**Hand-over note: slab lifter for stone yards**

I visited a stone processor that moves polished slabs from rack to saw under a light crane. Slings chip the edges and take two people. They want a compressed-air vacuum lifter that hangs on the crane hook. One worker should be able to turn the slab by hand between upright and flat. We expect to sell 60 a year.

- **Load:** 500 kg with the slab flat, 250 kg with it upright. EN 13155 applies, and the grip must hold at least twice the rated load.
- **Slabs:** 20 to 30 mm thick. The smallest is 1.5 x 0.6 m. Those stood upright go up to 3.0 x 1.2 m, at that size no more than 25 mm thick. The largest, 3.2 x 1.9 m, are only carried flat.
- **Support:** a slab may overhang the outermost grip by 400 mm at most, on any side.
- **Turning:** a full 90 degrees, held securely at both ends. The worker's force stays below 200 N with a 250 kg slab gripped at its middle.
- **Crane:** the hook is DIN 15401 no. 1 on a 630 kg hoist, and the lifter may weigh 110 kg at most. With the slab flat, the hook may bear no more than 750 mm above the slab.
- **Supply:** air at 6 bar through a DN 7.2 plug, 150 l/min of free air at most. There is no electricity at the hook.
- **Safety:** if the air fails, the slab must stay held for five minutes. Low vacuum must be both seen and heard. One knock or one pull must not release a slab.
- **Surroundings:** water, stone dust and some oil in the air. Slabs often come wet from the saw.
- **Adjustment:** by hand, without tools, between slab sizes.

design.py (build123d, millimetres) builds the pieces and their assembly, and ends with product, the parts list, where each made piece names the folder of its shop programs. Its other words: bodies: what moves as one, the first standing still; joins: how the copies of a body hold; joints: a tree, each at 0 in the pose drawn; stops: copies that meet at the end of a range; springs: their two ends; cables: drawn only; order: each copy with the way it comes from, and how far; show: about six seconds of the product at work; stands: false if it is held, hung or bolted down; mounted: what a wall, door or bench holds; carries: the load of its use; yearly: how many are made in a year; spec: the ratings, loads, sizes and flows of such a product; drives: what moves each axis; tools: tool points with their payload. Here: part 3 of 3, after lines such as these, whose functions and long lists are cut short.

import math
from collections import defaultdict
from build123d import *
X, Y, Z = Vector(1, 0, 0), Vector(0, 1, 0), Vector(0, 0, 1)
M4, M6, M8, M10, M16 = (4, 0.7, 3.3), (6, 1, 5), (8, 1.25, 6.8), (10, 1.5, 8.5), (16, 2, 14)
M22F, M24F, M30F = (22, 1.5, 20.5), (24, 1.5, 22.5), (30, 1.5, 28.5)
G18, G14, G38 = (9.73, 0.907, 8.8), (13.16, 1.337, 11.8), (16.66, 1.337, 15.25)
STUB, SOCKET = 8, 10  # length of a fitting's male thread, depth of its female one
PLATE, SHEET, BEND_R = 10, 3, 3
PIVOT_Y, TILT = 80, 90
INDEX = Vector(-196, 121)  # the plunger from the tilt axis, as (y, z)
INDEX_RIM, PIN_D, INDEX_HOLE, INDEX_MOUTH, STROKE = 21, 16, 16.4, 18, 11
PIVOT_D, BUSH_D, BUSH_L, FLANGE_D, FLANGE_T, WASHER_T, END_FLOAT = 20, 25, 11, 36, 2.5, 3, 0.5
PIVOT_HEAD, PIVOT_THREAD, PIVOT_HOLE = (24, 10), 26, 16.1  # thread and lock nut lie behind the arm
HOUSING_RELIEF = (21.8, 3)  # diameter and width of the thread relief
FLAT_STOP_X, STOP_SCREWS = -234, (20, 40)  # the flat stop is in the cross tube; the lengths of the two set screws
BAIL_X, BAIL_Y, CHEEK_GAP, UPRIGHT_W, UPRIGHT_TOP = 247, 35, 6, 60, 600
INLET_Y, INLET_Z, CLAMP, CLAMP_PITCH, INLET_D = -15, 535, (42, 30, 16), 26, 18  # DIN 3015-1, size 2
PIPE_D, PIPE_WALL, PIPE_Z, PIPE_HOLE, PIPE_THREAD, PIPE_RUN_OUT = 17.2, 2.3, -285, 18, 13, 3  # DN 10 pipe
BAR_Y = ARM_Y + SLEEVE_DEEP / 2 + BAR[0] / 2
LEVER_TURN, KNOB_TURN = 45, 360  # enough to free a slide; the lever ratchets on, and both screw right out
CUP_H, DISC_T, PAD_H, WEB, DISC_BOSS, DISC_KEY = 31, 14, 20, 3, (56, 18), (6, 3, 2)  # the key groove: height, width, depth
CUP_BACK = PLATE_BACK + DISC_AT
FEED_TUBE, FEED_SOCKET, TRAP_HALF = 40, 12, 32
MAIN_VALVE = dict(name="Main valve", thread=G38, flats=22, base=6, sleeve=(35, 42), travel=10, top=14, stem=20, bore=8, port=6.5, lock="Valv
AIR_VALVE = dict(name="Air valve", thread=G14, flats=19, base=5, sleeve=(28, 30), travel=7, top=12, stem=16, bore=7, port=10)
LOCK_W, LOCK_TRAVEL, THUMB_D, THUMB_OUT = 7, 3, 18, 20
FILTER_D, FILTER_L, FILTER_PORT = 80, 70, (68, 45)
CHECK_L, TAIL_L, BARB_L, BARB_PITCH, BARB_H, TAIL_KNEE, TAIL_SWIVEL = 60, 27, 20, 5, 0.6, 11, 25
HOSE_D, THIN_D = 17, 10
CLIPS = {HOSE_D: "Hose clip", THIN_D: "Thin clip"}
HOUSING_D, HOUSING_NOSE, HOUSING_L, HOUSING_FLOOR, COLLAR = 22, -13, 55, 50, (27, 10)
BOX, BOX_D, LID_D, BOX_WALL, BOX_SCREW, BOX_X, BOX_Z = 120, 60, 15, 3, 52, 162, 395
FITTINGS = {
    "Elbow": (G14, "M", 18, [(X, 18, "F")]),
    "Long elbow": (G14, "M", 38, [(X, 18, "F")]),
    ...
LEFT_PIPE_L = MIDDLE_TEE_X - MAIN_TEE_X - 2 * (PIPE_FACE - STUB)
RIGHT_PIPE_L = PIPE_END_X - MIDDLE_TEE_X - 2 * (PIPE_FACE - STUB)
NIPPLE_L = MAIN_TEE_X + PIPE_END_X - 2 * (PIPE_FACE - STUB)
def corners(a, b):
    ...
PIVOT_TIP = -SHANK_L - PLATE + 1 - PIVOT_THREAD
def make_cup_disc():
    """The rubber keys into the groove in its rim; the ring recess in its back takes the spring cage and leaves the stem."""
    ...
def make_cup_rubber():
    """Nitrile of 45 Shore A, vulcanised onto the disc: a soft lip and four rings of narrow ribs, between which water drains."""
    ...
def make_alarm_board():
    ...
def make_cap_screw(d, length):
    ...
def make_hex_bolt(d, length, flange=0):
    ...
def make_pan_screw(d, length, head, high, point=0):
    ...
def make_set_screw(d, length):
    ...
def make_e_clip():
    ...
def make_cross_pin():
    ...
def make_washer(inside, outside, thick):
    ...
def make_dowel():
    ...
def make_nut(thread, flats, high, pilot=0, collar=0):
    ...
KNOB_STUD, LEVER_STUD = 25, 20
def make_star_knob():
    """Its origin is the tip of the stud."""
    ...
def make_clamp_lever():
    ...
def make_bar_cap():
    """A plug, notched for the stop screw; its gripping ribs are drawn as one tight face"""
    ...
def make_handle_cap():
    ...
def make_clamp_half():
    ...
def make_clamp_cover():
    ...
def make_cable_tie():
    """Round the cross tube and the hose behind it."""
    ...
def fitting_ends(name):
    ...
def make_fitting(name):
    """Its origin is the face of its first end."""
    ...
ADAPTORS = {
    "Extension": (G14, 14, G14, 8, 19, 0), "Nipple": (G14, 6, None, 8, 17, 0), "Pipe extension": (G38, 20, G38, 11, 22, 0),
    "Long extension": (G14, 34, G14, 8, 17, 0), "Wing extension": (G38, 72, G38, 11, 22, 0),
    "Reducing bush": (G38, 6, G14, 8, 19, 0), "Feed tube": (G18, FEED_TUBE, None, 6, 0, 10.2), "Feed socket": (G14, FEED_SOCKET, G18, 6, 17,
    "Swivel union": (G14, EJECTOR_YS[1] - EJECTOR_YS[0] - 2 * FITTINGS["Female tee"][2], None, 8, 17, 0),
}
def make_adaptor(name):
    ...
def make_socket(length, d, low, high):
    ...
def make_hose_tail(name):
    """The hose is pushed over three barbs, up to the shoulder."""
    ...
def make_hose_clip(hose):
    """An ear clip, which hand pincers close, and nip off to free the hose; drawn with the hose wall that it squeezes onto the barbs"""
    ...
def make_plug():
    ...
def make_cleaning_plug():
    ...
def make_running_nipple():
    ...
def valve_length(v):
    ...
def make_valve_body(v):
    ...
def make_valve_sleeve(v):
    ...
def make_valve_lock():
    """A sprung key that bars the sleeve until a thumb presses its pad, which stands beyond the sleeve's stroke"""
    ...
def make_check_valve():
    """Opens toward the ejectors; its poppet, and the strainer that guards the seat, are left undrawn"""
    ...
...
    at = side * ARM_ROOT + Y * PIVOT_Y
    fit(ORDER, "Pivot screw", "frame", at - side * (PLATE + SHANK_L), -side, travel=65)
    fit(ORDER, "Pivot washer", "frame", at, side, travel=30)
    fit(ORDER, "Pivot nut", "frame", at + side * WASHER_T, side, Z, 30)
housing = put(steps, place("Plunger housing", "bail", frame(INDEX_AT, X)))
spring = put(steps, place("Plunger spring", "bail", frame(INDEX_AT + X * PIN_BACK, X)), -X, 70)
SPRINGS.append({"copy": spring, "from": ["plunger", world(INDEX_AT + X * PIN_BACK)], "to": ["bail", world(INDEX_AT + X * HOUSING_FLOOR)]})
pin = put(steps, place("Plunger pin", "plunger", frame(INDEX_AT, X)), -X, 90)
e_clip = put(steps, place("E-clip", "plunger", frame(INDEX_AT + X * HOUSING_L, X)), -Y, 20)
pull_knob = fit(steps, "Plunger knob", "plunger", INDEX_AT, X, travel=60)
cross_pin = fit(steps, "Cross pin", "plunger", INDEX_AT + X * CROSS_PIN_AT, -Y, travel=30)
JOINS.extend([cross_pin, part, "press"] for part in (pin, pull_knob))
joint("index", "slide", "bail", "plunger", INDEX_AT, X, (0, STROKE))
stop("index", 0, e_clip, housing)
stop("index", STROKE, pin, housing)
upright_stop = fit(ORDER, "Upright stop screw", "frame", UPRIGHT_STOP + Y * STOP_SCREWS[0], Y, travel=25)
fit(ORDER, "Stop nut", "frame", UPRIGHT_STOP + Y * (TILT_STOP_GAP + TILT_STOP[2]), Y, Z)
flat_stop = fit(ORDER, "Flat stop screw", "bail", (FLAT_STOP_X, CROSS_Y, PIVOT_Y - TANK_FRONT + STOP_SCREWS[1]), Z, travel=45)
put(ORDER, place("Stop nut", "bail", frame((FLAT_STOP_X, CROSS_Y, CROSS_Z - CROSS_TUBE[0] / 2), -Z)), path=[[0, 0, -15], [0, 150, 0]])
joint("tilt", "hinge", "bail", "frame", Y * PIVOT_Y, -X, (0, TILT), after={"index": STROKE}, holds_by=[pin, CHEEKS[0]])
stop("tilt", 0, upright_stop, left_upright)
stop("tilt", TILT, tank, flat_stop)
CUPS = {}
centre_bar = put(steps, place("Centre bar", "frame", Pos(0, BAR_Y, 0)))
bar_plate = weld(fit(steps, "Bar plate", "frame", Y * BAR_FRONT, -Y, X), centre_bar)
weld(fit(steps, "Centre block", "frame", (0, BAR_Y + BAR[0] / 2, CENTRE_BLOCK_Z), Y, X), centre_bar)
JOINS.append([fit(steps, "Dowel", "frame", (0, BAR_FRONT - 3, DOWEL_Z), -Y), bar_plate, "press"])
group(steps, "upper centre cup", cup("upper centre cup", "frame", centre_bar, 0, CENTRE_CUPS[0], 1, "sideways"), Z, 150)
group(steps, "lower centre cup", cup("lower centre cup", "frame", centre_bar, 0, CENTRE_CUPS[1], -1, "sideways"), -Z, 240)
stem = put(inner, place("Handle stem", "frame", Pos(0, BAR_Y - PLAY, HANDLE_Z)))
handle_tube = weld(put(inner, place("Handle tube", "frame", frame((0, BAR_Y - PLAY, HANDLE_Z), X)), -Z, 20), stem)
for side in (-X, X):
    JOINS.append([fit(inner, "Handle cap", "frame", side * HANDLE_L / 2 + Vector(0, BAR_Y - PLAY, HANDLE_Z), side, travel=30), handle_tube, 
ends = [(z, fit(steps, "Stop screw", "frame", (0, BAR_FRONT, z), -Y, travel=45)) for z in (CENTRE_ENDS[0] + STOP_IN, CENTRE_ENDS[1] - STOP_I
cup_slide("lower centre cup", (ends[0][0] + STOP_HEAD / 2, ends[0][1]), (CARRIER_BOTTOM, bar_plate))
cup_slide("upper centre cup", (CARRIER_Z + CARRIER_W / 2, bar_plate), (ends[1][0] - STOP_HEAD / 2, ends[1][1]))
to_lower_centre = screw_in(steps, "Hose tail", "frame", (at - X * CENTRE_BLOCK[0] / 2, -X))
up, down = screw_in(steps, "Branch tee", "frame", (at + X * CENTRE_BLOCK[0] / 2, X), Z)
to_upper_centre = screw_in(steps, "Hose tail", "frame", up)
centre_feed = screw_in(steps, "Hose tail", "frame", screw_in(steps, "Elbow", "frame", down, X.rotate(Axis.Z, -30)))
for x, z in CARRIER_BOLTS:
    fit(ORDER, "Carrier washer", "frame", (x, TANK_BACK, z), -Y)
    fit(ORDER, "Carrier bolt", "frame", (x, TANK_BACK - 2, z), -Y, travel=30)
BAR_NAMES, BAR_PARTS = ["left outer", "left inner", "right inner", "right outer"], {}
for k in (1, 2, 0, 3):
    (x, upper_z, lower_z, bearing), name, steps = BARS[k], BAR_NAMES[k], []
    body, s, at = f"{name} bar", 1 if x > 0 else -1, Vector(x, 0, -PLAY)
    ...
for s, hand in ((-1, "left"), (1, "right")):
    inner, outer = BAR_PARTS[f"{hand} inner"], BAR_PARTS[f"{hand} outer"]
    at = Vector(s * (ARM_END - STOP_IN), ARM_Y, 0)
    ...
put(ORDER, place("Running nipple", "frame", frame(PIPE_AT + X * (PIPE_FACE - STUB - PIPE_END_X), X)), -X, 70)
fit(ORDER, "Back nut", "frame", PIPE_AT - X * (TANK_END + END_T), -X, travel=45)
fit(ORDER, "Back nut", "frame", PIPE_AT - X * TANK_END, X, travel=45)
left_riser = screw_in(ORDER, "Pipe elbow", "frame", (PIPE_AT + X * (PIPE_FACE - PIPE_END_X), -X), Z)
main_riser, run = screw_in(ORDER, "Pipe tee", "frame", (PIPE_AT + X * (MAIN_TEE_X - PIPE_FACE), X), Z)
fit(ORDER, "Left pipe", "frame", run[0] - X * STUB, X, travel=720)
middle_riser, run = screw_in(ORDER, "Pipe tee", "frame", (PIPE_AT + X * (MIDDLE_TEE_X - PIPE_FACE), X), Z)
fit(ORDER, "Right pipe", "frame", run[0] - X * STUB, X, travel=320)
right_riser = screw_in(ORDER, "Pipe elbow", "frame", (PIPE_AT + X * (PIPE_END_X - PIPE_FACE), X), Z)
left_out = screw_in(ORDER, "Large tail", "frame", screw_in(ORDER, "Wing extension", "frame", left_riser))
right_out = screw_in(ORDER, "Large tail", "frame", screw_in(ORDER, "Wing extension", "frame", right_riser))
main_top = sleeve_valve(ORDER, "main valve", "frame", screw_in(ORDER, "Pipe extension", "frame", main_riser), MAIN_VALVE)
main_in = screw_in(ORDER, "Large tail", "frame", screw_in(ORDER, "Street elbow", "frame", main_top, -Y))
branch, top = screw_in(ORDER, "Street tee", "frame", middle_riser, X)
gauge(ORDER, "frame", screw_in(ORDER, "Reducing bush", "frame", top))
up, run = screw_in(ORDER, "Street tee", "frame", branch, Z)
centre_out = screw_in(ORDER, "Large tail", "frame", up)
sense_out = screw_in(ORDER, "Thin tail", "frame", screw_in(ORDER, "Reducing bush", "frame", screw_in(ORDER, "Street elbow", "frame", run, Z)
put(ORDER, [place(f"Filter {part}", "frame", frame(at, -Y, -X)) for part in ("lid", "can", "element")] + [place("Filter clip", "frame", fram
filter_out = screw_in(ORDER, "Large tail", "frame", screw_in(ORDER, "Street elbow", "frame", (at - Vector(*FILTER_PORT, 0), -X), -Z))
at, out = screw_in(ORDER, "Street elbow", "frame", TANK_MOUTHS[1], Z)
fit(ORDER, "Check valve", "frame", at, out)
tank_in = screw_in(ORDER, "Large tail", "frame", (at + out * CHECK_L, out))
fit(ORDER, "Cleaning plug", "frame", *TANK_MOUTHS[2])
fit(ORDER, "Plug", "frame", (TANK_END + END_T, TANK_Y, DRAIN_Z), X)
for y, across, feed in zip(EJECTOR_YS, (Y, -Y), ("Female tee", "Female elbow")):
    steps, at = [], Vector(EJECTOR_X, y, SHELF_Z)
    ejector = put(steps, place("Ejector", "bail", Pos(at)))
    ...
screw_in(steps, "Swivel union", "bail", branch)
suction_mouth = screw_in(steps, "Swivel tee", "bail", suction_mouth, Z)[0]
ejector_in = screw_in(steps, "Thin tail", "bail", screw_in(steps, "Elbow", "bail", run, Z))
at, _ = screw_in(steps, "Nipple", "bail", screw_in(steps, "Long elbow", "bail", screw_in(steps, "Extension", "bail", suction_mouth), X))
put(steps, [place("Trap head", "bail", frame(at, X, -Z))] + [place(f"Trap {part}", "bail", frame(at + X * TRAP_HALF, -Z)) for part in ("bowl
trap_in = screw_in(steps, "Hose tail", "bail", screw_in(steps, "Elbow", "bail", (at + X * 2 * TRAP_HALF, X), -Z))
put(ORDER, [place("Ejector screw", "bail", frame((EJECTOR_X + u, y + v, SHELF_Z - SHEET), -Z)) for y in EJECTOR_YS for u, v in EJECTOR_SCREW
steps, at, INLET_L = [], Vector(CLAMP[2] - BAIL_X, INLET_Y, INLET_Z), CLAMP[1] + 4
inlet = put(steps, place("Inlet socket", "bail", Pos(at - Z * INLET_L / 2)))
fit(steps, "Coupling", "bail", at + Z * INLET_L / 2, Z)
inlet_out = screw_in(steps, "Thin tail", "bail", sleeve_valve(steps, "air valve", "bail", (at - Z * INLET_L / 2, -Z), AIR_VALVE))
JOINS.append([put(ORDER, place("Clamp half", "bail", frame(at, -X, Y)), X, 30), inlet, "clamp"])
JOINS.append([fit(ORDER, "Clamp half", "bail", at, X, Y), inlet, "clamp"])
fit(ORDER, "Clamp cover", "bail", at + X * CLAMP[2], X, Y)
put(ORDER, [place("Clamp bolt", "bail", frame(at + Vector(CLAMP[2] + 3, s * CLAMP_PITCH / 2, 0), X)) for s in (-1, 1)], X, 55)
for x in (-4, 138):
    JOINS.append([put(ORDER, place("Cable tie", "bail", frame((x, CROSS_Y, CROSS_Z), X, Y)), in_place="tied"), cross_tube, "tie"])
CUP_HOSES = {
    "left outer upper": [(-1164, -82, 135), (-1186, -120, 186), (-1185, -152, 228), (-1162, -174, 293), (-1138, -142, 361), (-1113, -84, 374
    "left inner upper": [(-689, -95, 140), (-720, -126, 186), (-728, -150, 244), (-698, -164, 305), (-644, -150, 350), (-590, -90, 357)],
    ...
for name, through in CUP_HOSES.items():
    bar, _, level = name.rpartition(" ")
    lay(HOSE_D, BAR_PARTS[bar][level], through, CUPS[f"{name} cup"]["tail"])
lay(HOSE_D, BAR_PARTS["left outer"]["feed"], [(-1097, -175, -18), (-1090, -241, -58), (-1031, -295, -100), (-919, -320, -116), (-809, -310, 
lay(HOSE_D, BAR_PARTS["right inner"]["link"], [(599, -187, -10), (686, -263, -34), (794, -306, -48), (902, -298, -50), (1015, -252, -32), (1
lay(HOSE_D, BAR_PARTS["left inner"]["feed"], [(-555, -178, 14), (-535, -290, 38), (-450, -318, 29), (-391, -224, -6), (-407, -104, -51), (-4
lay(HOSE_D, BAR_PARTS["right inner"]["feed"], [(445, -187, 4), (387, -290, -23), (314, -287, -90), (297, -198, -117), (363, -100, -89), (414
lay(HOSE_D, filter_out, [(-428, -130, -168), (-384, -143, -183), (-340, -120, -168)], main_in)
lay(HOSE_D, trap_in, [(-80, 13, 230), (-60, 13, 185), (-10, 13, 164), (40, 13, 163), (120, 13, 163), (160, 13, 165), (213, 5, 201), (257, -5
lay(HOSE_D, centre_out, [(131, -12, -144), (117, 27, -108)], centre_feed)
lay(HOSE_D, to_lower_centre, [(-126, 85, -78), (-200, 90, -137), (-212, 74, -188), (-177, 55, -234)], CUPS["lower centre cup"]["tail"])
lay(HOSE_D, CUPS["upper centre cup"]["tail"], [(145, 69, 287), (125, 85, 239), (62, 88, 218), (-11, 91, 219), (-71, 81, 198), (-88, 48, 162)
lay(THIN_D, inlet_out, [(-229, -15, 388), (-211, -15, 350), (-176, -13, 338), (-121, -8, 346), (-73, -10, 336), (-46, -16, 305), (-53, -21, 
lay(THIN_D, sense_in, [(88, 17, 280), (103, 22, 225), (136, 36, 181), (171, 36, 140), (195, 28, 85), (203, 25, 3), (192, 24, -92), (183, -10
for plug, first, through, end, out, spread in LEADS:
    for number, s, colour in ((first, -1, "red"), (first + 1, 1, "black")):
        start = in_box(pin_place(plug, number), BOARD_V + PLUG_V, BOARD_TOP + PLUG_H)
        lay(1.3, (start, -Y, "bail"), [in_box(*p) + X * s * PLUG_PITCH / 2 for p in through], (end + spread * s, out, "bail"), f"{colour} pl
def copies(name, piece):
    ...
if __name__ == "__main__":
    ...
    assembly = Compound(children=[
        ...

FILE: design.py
        *copies("Cup disc", make_cup_disc()),  # Cup disc
        *copies("Cup rubber", make_cup_rubber()),  # Cup rubber
        *copies("Alarm board", make_alarm_board()),  # Alarm board
        *copies("Dowel", make_dowel()),  # Dowel
        *copies("Star knob", make_star_knob()),  # Star knob
        *copies("Clamp lever", make_clamp_lever()),  # Clamp lever
        *copies("Bar cap", make_bar_cap()),  # Bar cap
        *copies("Handle cap", make_handle_cap()),  # Handle cap
        *copies("Clamp half", make_clamp_half()),  # Clamp half
        *copies("Clamp cover", make_clamp_cover()),  # Clamp cover
        *copies("Cable tie", make_cable_tie()),  # Cable tie
        *copies("Plug", make_plug()),  # Plug
        *copies("Cleaning plug", make_cleaning_plug()),  # Cleaning plug
        *copies("Running nipple", make_running_nipple()),  # Running nipple
        *copies("Valve lock", make_valve_lock()),  # Valve lock
        *copies("Check valve", make_check_valve()),  # Check valve
        *copies("Coupling", make_coupling()),  # Coupling
        *copies("Silencer", make_silencer()),  # Silencer
        *copies("Gauge case", make_gauge_case()),  # Gauge case
        *copies("Gauge dial", make_gauge_dial()),  # Gauge dial
        *copies("Gauge needle", make_gauge_needle()),  # Gauge needle
        *copies("Gauge glass", make_gauge_glass()),  # Gauge glass
        *copies("Filter lid", make_filter_lid()),  # Filter lid
        *copies("Filter can", make_filter_can()),  # Filter can
        *copies("Filter element", make_filter_element()),  # Filter element
        *copies("Filter clip", make_filter_clip()),  # Filter clip
        *copies("Trap head", make_trap_head()),  # Trap head
        *copies("Trap bowl", make_trap_bowl()),  # Trap bowl
        *copies("Trap screen", make_trap_screen()),  # Trap screen
        *copies("Alarm box", make_alarm_box()),  # Alarm box
        *copies("Alarm lid", make_alarm_lid()),  # Alarm lid
        *copies("Vacuum switch", make_vacuum_switch()),  # Vacuum switch
        *copies("Battery", make_battery()),  # Battery
        *copies("Battery holder", make_battery_holder()),  # Battery holder
        *copies("Battery drawer", make_battery_drawer()),  # Battery drawer
        *copies("Battery contact", make_battery_contact()),  # Battery contact
        *copies("Board socket", make_board_socket(2)),  # Board socket
        *copies("Board socket 3P", make_board_socket(3)),  # Board socket 3P
        *copies("Board socket 4P", make_board_socket(4)),  # Board socket 4P
        *copies("Board socket 5P", make_board_socket(5)),  # Board socket 5P
        *copies("Wire plug", make_wire_plug(2)),  # Wire plug
        *copies("Wire plug 3P", make_wire_plug(3)),  # Wire plug 3P
        *copies("Wire plug 4P", make_wire_plug(4)),  # Wire plug 4P
        *copies("Wire plug 5P", make_wire_plug(5)),  # Wire plug 5P
        *copies("Sounder", make_sounder()),  # Sounder
        *copies("Elbow", make_fitting("Elbow")),  # Elbow
        *copies("Long elbow", make_fitting("Long elbow")),  # Long elbow
        *copies("Female elbow", make_fitting("Female elbow")),  # Female elbow
        *copies("Female tee", make_fitting("Female tee")),  # Female tee
        *copies("Corner elbow", make_fitting("Corner elbow")),  # Corner elbow
        *copies("Branch tee", make_fitting("Branch tee")),  # Branch tee
        *copies("Swivel tee", make_fitting("Swivel tee")),  # Swivel tee
        *copies("Pipe elbow", make_fitting("Pipe elbow")),  # Pipe elbow
        *copies("Street elbow", make_fitting("Street elbow")),  # Street elbow
        *copies("Pipe tee", make_fitting("Pipe tee")),  # Pipe tee
        *copies("Street tee", make_fitting("Street tee")),  # Street tee
        *copies("Extension", make_adaptor("Extension")),  # Extension
        *copies("Nipple", make_adaptor("Nipple")),  # Nipple
        *copies("Pipe extension", make_adaptor("Pipe extension")),  # Pipe extension
        *copies("Long extension", make_adaptor("Long extension")),  # Long extension
        *copies("Wing extension", make_adaptor("Wing extension")),  # Wing extension
        *copies("Reducing bush", make_adaptor("Reducing bush")),  # Reducing bush
        *copies("Feed tube", make_adaptor("Feed tube")),  # Feed tube
        *copies("Feed socket", make_adaptor("Feed socket")),  # Feed socket
        *copies("Swivel union", make_adaptor("Swivel union")),  # Swivel union
        *copies("Inlet socket", make_socket(INLET_L, INLET_D, G14, G14)),  # Inlet socket
        *copies("Hose tail", make_hose_tail("Hose tail")),  # Hose tail
        *copies("Large tail", make_hose_tail("Large tail")),  # Large tail
        *copies("Thin tail", make_hose_tail("Thin tail")),  # Thin tail
        *copies("Angled tail", make_hose_tail("Angled tail")),  # Angled tail
        *copies("Hose clip", make_hose_clip(HOSE_D)),  # Hose clip
        *copies("Thin clip", make_hose_clip(THIN_D)),  # Thin clip
        *copies("Main valve body", make_valve_body(MAIN_VALVE)),  # Main valve body
        *copies("Main valve sleeve", make_valve_sleeve(MAIN_VALVE)),  # Main valve sleeve
        *copies("Air valve body", make_valve_body(AIR_VALVE)),  # Air valve body
        *copies("Air valve sleeve", make_valve_sleeve(AIR_VALVE)),  # Air valve sleeve
        *copies("Red lamp", make_lamp()),  # Red lamp
        *copies("Green lamp", make_lamp()),  # Green lamp
        *copies("Lamp nut", make_nut(M22F, 26, 6)),  # Lamp nut
        *copies("Sounder nut", make_nut(M30F, 36, 6)),  # Sounder nut
        *copies("Bar nut", make_nut(M10, 17, 8, pilot=12.3)),  # Bar nut
        *copies("Back nut", make_nut(G38, 22, 6)),  # Back nut
        *copies("Pivot nut", make_nut(M16, 24, 14.8, collar=4.8)),  # Pivot nut
        *copies("Pivot washer", make_washer(17, 30, WASHER_T)),  # Pivot washer
        *copies("Thrust washer", make_washer(21, 37, WASHER_T)),  # Thrust washer
        *copies("Upright stop screw", make_set_screw(8, STOP_SCREWS[0])),  # Upright stop screw
        *copies("Flat stop screw", make_set_screw(8, STOP_SCREWS[1])),  # Flat stop screw
        *copies("Stop nut", make_nut(M8, 13, 4)),  # Stop nut
        *copies("E-clip", make_e_clip()),  # E-clip
        *copies("Cross pin", make_cross_pin()),  # Cross pin
        *copies("Carrier washer", make_washer(10.5, 20, 2)),  # Carrier washer
        *copies("Carrier bolt", make_hex_bolt(10, 20)),  # Carrier bolt
        *copies("Clamp bolt", make_hex_bolt(6, 45)),  # Clamp bolt
        *copies("Cup bolt", make_hex_bolt(8, 16, flange=17)),  # Cup bolt
        *copies("Stop screw", make_hex_bolt(6, 35)),  # Stop screw
        *copies("Arm stop screw", make_hex_bolt(6, 80)),  # Arm stop screw
        *copies("Arm stop nut", make_nut(M6, 10, 5.2, collar=1.8)),  # Arm stop nut
        *copies("Spring screw", make_cap_screw(6, 16)),  # Spring screw
        *copies("Block screw", make_cap_screw(4, 30)),  # Block screw
        *copies("Ejector screw", make_cap_screw(4, 10)),  # Ejector screw
        *copies("Lid screw", make_pan_screw(4, 20, 8, 3.1)),  # Lid screw
        *copies("Box screw", make_pan_screw(4, 10, 8, 3.1)),  # Box screw
        *copies("Board screw", make_pan_screw(2.9, 9.5, 5.5, 2.4, point=2.3)),  # Board screw
    ])

# ---------------------------------------------------------------- product
BLUE, ZINC, NICKEL, BLACK = "#0b3fa8 paint", "zinc steel", "nickel", "black plastic"
FLAKE = "#202022 paint"  # zinc flake under a black top coat, for a wet stone shop
S235, S355, ALUMINIUM = "mild steel S235", "structural steel S355", "aluminium 6061-T6"


def male(thread, start=(0, 0, 0), along=-Z, length=STUB):
    return {"male": True, "d": thread[0], "pitch": thread[1], "from": way(Vector(start)), "to": way(Vector(start) + along * length)}

def female(thread, start, along=-Z, length=SOCKET):
    return {**male(thread, start, along, length), "male": False}


def made(name, material, finish, *threads):
    return {name: {"folder": name.lower().replace(" ", "_"), "material": material, "finish": finish, **({"threads": list(threads)} if threads else {})}}


def bought(name, sold_as, finish, material, *threads, **more):
    return {name: {"bought": sold_as, "finish": finish, "material": material, **({"threads": list(threads)} if threads else {}), **more}}


def fitting(name, sold_as):
    thread, (centre, ends) = FITTINGS[name][0], fitting_ends(name)
    return bought(name, sold_as, NICKEL, "brass", *(male(thread, centre + w * far, w) if kind == "M" else female(thread, centre + w * far, -w) for w, far, kind in ends))


def straight(name, sold_as):
    low, length, high = ADAPTORS[name][:3]
    return bought(name, sold_as, NICKEL, "brass", male(low), female(high, Z * length) if high else male(low, Z * length, Z))


def slide_valve(v, sold_as):
    return {**bought(f"{v['name']} body", sold_as, NICKEL, "brass", male(v["thread"]), female(v["thread"], Z * valve_length(v))),
            **bought(f"{v['name']} sleeve", sold_as, "#b01420 paint", "aluminium")}


GAUGE, FILTER = "vacuum gauge 63 mm, -1 to 0 bar, G1/4", "vacuum filter G3/8 with washable stainless mesh element and clips"
RELEASE_VALVE = "3/2 hand slide valve G3/8 for vacuum, with sprung lock button"
HOLDER = "panel holder with drawer for a 9 V battery, snap-in"
TRAP, ENCLOSURE, PIPE_CLAMP = "water trap G1/4 with clear bowl", "enclosure 120 x 120 x 75, ABS, with brass inserts", "pipe clamp DIN 3015-1, 18 mm"
PIECES = [
    made("Hook plate", S355, BLUE), made("Right upright", S355, BLUE),
    made("Left upright", S355, BLUE, female(M24F, (INDEX.X, INDEX.Y, PLATE), -Z, PLATE)),
    *(made(name, S235, BLUE) for name in ("Cross tube", "Shelf", "Alarm panel")),
    made("Pivot bush", "phosphor bronze", "bronze"),
    made("Pivot screw", "alloy steel 42CrMo4", FLAKE, male(M16, Z * PIVOT_TIP, Z, PIVOT_THREAD)),
    made("Plunger housing", "free-cutting steel 11SMnPb30", FLAKE, male(M24F, -Z * HOUSING_RELIEF[1], -Z, -HOUSING_NOSE - HOUSING_RELIEF[1])),
    made("Plunger pin", "stainless steel 420", "stainless steel"), made("Plunger knob", "acetal (POM)", BLACK),
    made("Plunger spring", "stainless steel 304", "stainless steel"), made("Cup spring", "spring steel", ZINC),
    made("Spring cage", ALUMINIUM, "black anodised aluminium"),
    *(made(name, ALUMINIUM, "aluminium") for name in ("Ejector", "Hose block", "Spring cap")),
    made("Nozzle", "brass C360", "brass"),
    *(made(name, S355, ZINC) for name in ("Left cheek", "Right cheek", "Tank", "Arm", "Crossbar", "Centre bar", "Bar sleeve", "Carrier plate", "Bar plate", "Gusset",
                                          "Left end plate", "Right end plate", "Middle arm", "Packing", "Handle tube")),
    *(made(name, S235, ZINC) for name in ("Tilt stop", "Tank boss", "Centre block", "Handle stem", "Cup sleeve", "Knob pad", "Cup plate")),
    *(made(name, S235, "black paint", male(G38, (0, 0, 0), Z, PIPE_THREAD), male(G38, Z * length, -Z, PIPE_THREAD))
      for name, length in (("Left pipe", LEFT_PIPE_L), ("Right pipe", RIGHT_PIPE_L))),
    made("Cup disc", ALUMINIUM, "#18181a paint"), made("Cup rubber", "rubber NBR", "black rubber"), made("Alarm board", "FR4", "green plastic"),
    fitting("Elbow", "elbow G1/4, male and female"), fitting("Long elbow", "long elbow G1/4, male and female"),
    fitting("Female elbow", "elbow G1/4, female"), fitting("Female tee", "tee G1/4, female"),
    fitting("Corner elbow", "side-outlet elbow G1/4"), fitting("Branch tee", "tee G1/4, male branch"),
    fitting("Swivel tee", "tee G1/4 with two swivel male ends"), fitting("Pipe elbow", "elbow G3/8, female"), fitting("Street elbow", "elbow G3/8, male and female"),
    fitting("Pipe tee", "tee G3/8, female"), fitting("Street tee", "tee G3/8, male run"),
    straight("Extension", "extension G1/4"), straight("Nipple", "hexagon nipple G1/4"), straight("Pipe extension", "extension G3/8"),
    straight("Long extension", "extension G1/4, 34 mm long"), straight("Wing extension", "extension G3/8, 72 mm long"),
    straight("Reducing bush", "reducing bush G3/8 to G1/4"), straight("Feed tube", "barrel nipple G1/8"),
    straight("Feed socket", "reducer G1/4 male to G1/8 female"), straight("Swivel union", "swivel nipple G1/4"),
    bought("Inlet socket", "socket G1/4", NICKEL, "brass", female(G14, (0, 0, 0), Z), female(G14, Z * INLET_L)),
    bought("Running nipple", "running nipple G3/8", ZINC, "steel", male(G38, (0, 0, 0), Z, NIPPLE_L)),
    bought("Back nut", "back nut G3/8", NICKEL, "brass", female(G38, (0, 0, 0), Z, 6)),
    bought("Hose tail", "barbed hose tail G1/4 x 10", NICKEL, "brass", male(G14)), bought("Large tail", "barbed hose tail G3/8 x 10", NICKEL, "brass", male(G38)),
    bought("Thin tail", "barbed hose tail G1/4 x 6", NICKEL, "brass", male(G14)), bought("Angled tail", "barbed swivel hose tail G1/4 x 10, 45 degrees", NICKEL, "brass", male(G14)),
    *(bought(name, f"ear clip for {d} mm hose", "stainless steel", "stainless steel", grams=3) for d, name in CLIPS.items()),
    bought("Plug", "hexagon plug G1/4", NICKEL, "brass", male(G14)), bought("Cleaning plug", "square-head plug G3/8", ZINC, "steel", male(G38)),
    slide_valve(MAIN_VALVE, RELEASE_VALVE), bought("Valve lock", RELEASE_VALVE, NICKEL, "brass"),
    slide_valve(AIR_VALVE, "2/2 hand slide valve G1/4, DN 7, 10 bar"),
    bought("Check valve", "non-return valve G3/8 for vacuum, NBR seat, with inlet strainer", "brass", "brass", male(G38), female(G38, Z * CHECK_L)),
    bought("Coupling", "quick coupling DN 7.2, G1/4, 16 bar", NICKEL, "brass", male(G14)),
    bought("Silencer", "porous silencer G1/8", "#1e8fe0 plastic", "HDPE", male(G18)),
    bought("Gauge case", GAUGE, "chrome", "stainless steel", male(G14), grams=130), bought("Gauge dial", GAUGE, "white paint", "aluminium"),
    bought("Gauge needle", GAUGE, "black paint", "aluminium"), bought("Gauge glass", GAUGE, "clear", "PC"),
    bought("Filter lid", FILTER, "black paint", "steel", male(G38), grams=130), bought("Filter element", FILTER, "stainless steel", "stainless steel", grams=60),
    bought("Filter can", FILTER, "black paint", "steel", female(G38, (FILTER_PORT[0], 0, FILTER_PORT[1]), -X)), bought("Filter clip", FILTER, ZINC, "steel", grams=12),
    bought("Trap head", TRAP, "#1e9be6 plastic", "PP", female(G14, (0, 0, 0), Z), female(G14, Z * 2 * TRAP_HALF)),
    bought("Trap bowl", TRAP, "clear", "PC"), bought("Trap screen", TRAP, "stainless steel", "stainless steel", grams=6),
    bought("Clamp half", PIPE_CLAMP, BLACK, "PP"), bought("Clamp cover", "cover plate DIN 3015-1", ZINC, "steel"),
    bought("Star knob", "star knob DIN 6336, 40 mm, with steel stud M8 x 25", BLACK, "steel", male(M8, (0, 0, 0), Z, KNOB_STUD), grams=35),
    bought("Clamp lever", "adjustable clamp lever 78 mm, with steel stud M10 x 20", "black paint", "steel", male(M10, (0, 0, 0), Z, LEVER_STUD), grams=130),
    bought("Bar nut", "weld nut DIN 929 M10", ZINC, "steel", female(M10, -Z, Z, 9)),
    bought("Cup bolt", "flange bolt DIN 6921 M8 x 16, 8.8", ZINC, "steel", male(M8, length=16)),
    bought("Bar cap", "ribbed tube plug 35 x 35", BLACK, "LDPE"), bought("Handle cap", "rubber tube ferrule 20 mm", "black rubber", "rubber EPDM"),
    bought("Cross pin", "spring pin ISO 8752 3 x 26", "stainless steel", "stainless steel"), bought("Cable tie", "cable tie 4.8 x 200", BLACK, "PA6"),
    bought("Alarm box", ENCLOSURE, "#dcdcd8 plastic", "ABS", *(female(M4, (u, v, w), along, deep) for u, v in corners(BOX_SCREW, BOX_SCREW) for w, along, deep in ((0, Z, 10), (BOX_D, -Z, 12)))),
    bought("Alarm lid", ENCLOSURE, "#dcdcd8 plastic", "ABS"),
    bought("Red lamp", "pilot lamp 22 mm, red LED, 9 V 15 mA", "#d81828 plastic", "PC", male(M22F, length=LAMP_BACK)),
    bought("Green lamp", "pilot lamp 22 mm, green low-current LED, 9 V 5 mA", "#10a060 plastic", "PC", male(M22F, length=LAMP_BACK)),
    bought("Lamp nut", "plastic nut M22 x 1.5", BLACK, "PA6", female(M22F, (0, 0, 0), Z, 6)),
    bought("Vacuum switch", "vacuum switch G1/4 with two contacts, closing at -0.1 and -0.7 bar, 42 V 2 A", "brass", "brass", male(G14, length=STUB + BOX_WALL), grams=80),
    bought("Battery", "alkaline battery 6LR61, 9 V 550 mAh", "#202020 paint", "steel", grams=46),
    bought("Battery holder", HOLDER, BLACK, "PA6"), bought("Battery drawer", HOLDER, BLACK, "PA6"), bought("Battery contact", HOLDER, NICKEL, "brass"),
    *(bought(name, f"JST XH header, {pins} pins", "white plastic", "PA6") for pins, name in SOCKET_NAMES.items()),
    *(bought(name, f"JST XH plug, {pins} pins", "white plastic", "PA6") for pins, name in PLUG_NAMES.items()),
    bought("Sounder", "piezo panel buzzer 30 mm, 9 V 20 mA, 100 dB at 1 m", "#dcdcd8 plastic", "ABS", male(M30F, length=SOUNDER_L)),
    bought("Sounder nut", "plastic nut M30 x 1.5", BLACK, "PA6", female(M30F, (0, 0, 0), Z, 6)),
    *({name: {"bought": size}} for name, size in {
        "Dowel": "ISO2338 6x16", "Carrier washer": "ISO7089 M10", "Carrier bolt": "ISO4017 M10x20", "Clamp bolt": "ISO4017 M6x45",
        "Stop screw": "ISO4017 M6x35", "Arm stop screw": "ISO4017 M6x80", "Block screw": "ISO4762 M4x30", "Ejector screw": "ISO4762 M4x10", "Lid screw": "ISO7045 M4x20", "Box screw": "ISO7045 M4x10",
        "Board screw": "TAPPING 2.9x9.5", "Pivot nut": "ISO7040 M16", "Pivot washer": "ISO7089 M16", "Thrust washer": "ISO7089 M20", "E-clip": "DIN6799 7",
        "Upright stop screw": "ISO4026 M8x20", "Flat stop screw": "ISO4026 M8x40", "Stop nut": "ISO4035 M8", "Arm stop nut": "ISO7040 M6", "Spring screw": "ISO4762 M6x16"}.items()),
]
CLAMPS = {**{f"{name} lever": LEVER_TURN for name in BAR_NAMES}, **{f"{name} cup knob": KNOB_TURN for name in CUP_HOSES}}
SPREAD = {**{f"{name} bar": (950 if "outer" in name else 460) - BAR_PARTS[name]["x"] for name in BAR_NAMES},
          **{f"{name} cup": math.copysign(230, CUPS[f"{name} cup"]["at"].Z) - CUPS[f"{name} cup"]["at"].Z for name in CUP_HOSES}}
# A lip seals on 190 mm and holds 1.99 kN at the green lamp's -0.7 bar; ten hold 4.1 times the flat rating.
# Flat, the cups' springs (preload 0.4 kN, 44 N/mm) keep the most loaded cup under a stiff 500 kg slab to 0.6 kN, or 0.7 kN with all bars outermost.
# In that setting an arm bends with 100 MPa, and the tank's wall at the cheek and the packing with 150 MPa.
# Upright on dry stone, a friction of 0.5 holds 4.1 times 250 kg. On wet stone, at 0.25, the limit is 252 kg.
FLAT_KG, UPRIGHT_KG = 500, 250

product = {
    "name": "Ten-cup pneumatic vacuum slab lifter",
    "yearly": 60,
    "pieces": {name: entry for piece in PIECES for name, entry in piece.items()},
    "bodies": dict(BODIES),
    "joins": JOINS,
    "joints": JOINTS,
    "stops": STOPS,
    "springs": SPRINGS,
    "cables": CABLES,
    "order": ORDER,
    "drives": [],  # every axis is moved by hand; the air only makes the vacuum
    "show": [
        {"move": CLAMPS, "seconds": 0.4}, {"move": SPREAD, "seconds": 1.2}, {"move": dict.fromkeys(CLAMPS, 0), "seconds": 0.4},
        {"move": {"index": STROKE}, "seconds": 0.3}, {"move": {"tilt": TILT}, "seconds": 1.8}, {"move": {"index": 0}, "seconds": 0.3},
        {"move": {"main valve lock": LOCK_TRAVEL}, "seconds": 0.2}, {"move": {"main valve": MAIN_VALVE["travel"]}, "seconds": 0.3},
        {"move": {"main valve": 0}, "seconds": 0.3}, {"move": {"main valve lock": 0, "index": STROKE}, "seconds": 0.3},
        {"move": {"tilt": 0}, "seconds": 1.5}, {"move": {"index": 0}, "seconds": 0.3},
    ],
    "tools": [{"on": CUPS["lower centre cup"]["rubber"], "at": world((0, BAR_Y + CUP_BACK + CUP_H, 0)), "payload_kg": FLAT_KG}],  # all ten cups share it, with the frame flat
    "carries": [{"on": [c["rubber"] for c in CUPS.values()], "newtons": UPRIGHT_KG * 9.81}],
    "stands": False,
    "mounted": [hook_plate],  # it hangs free on the crane's hook
    "spec": {
        "grams": 100000,
        "volts": 9,
        "flows": [
            {"of": "air", "bar": 6, "in": world((CLAMP[2] - BAIL_X, INLET_Y, INLET_Z + INLET_L / 2 + 15)), "out": world(inlet_out[0] - inlet_out[1] * (TAIL_L + SOCKET + 17)),
             "open": {"air valve": 0}, "shut": {"air valve": AIR_VALVE["travel"]}, "bore": 3},
            {"of": "air", "bar": -0.7, "in": world(left_out[0] - Z * (TAIL_L + SOCKET + 4)), "out": world(main_top[0] - Z * (SOCKET + 4)),
             "open": {"main valve": 0}, "shut": {"main valve lock": LOCK_TRAVEL, "main valve": MAIN_VALVE["travel"]}, "bore": 4},
        ],
    },
}
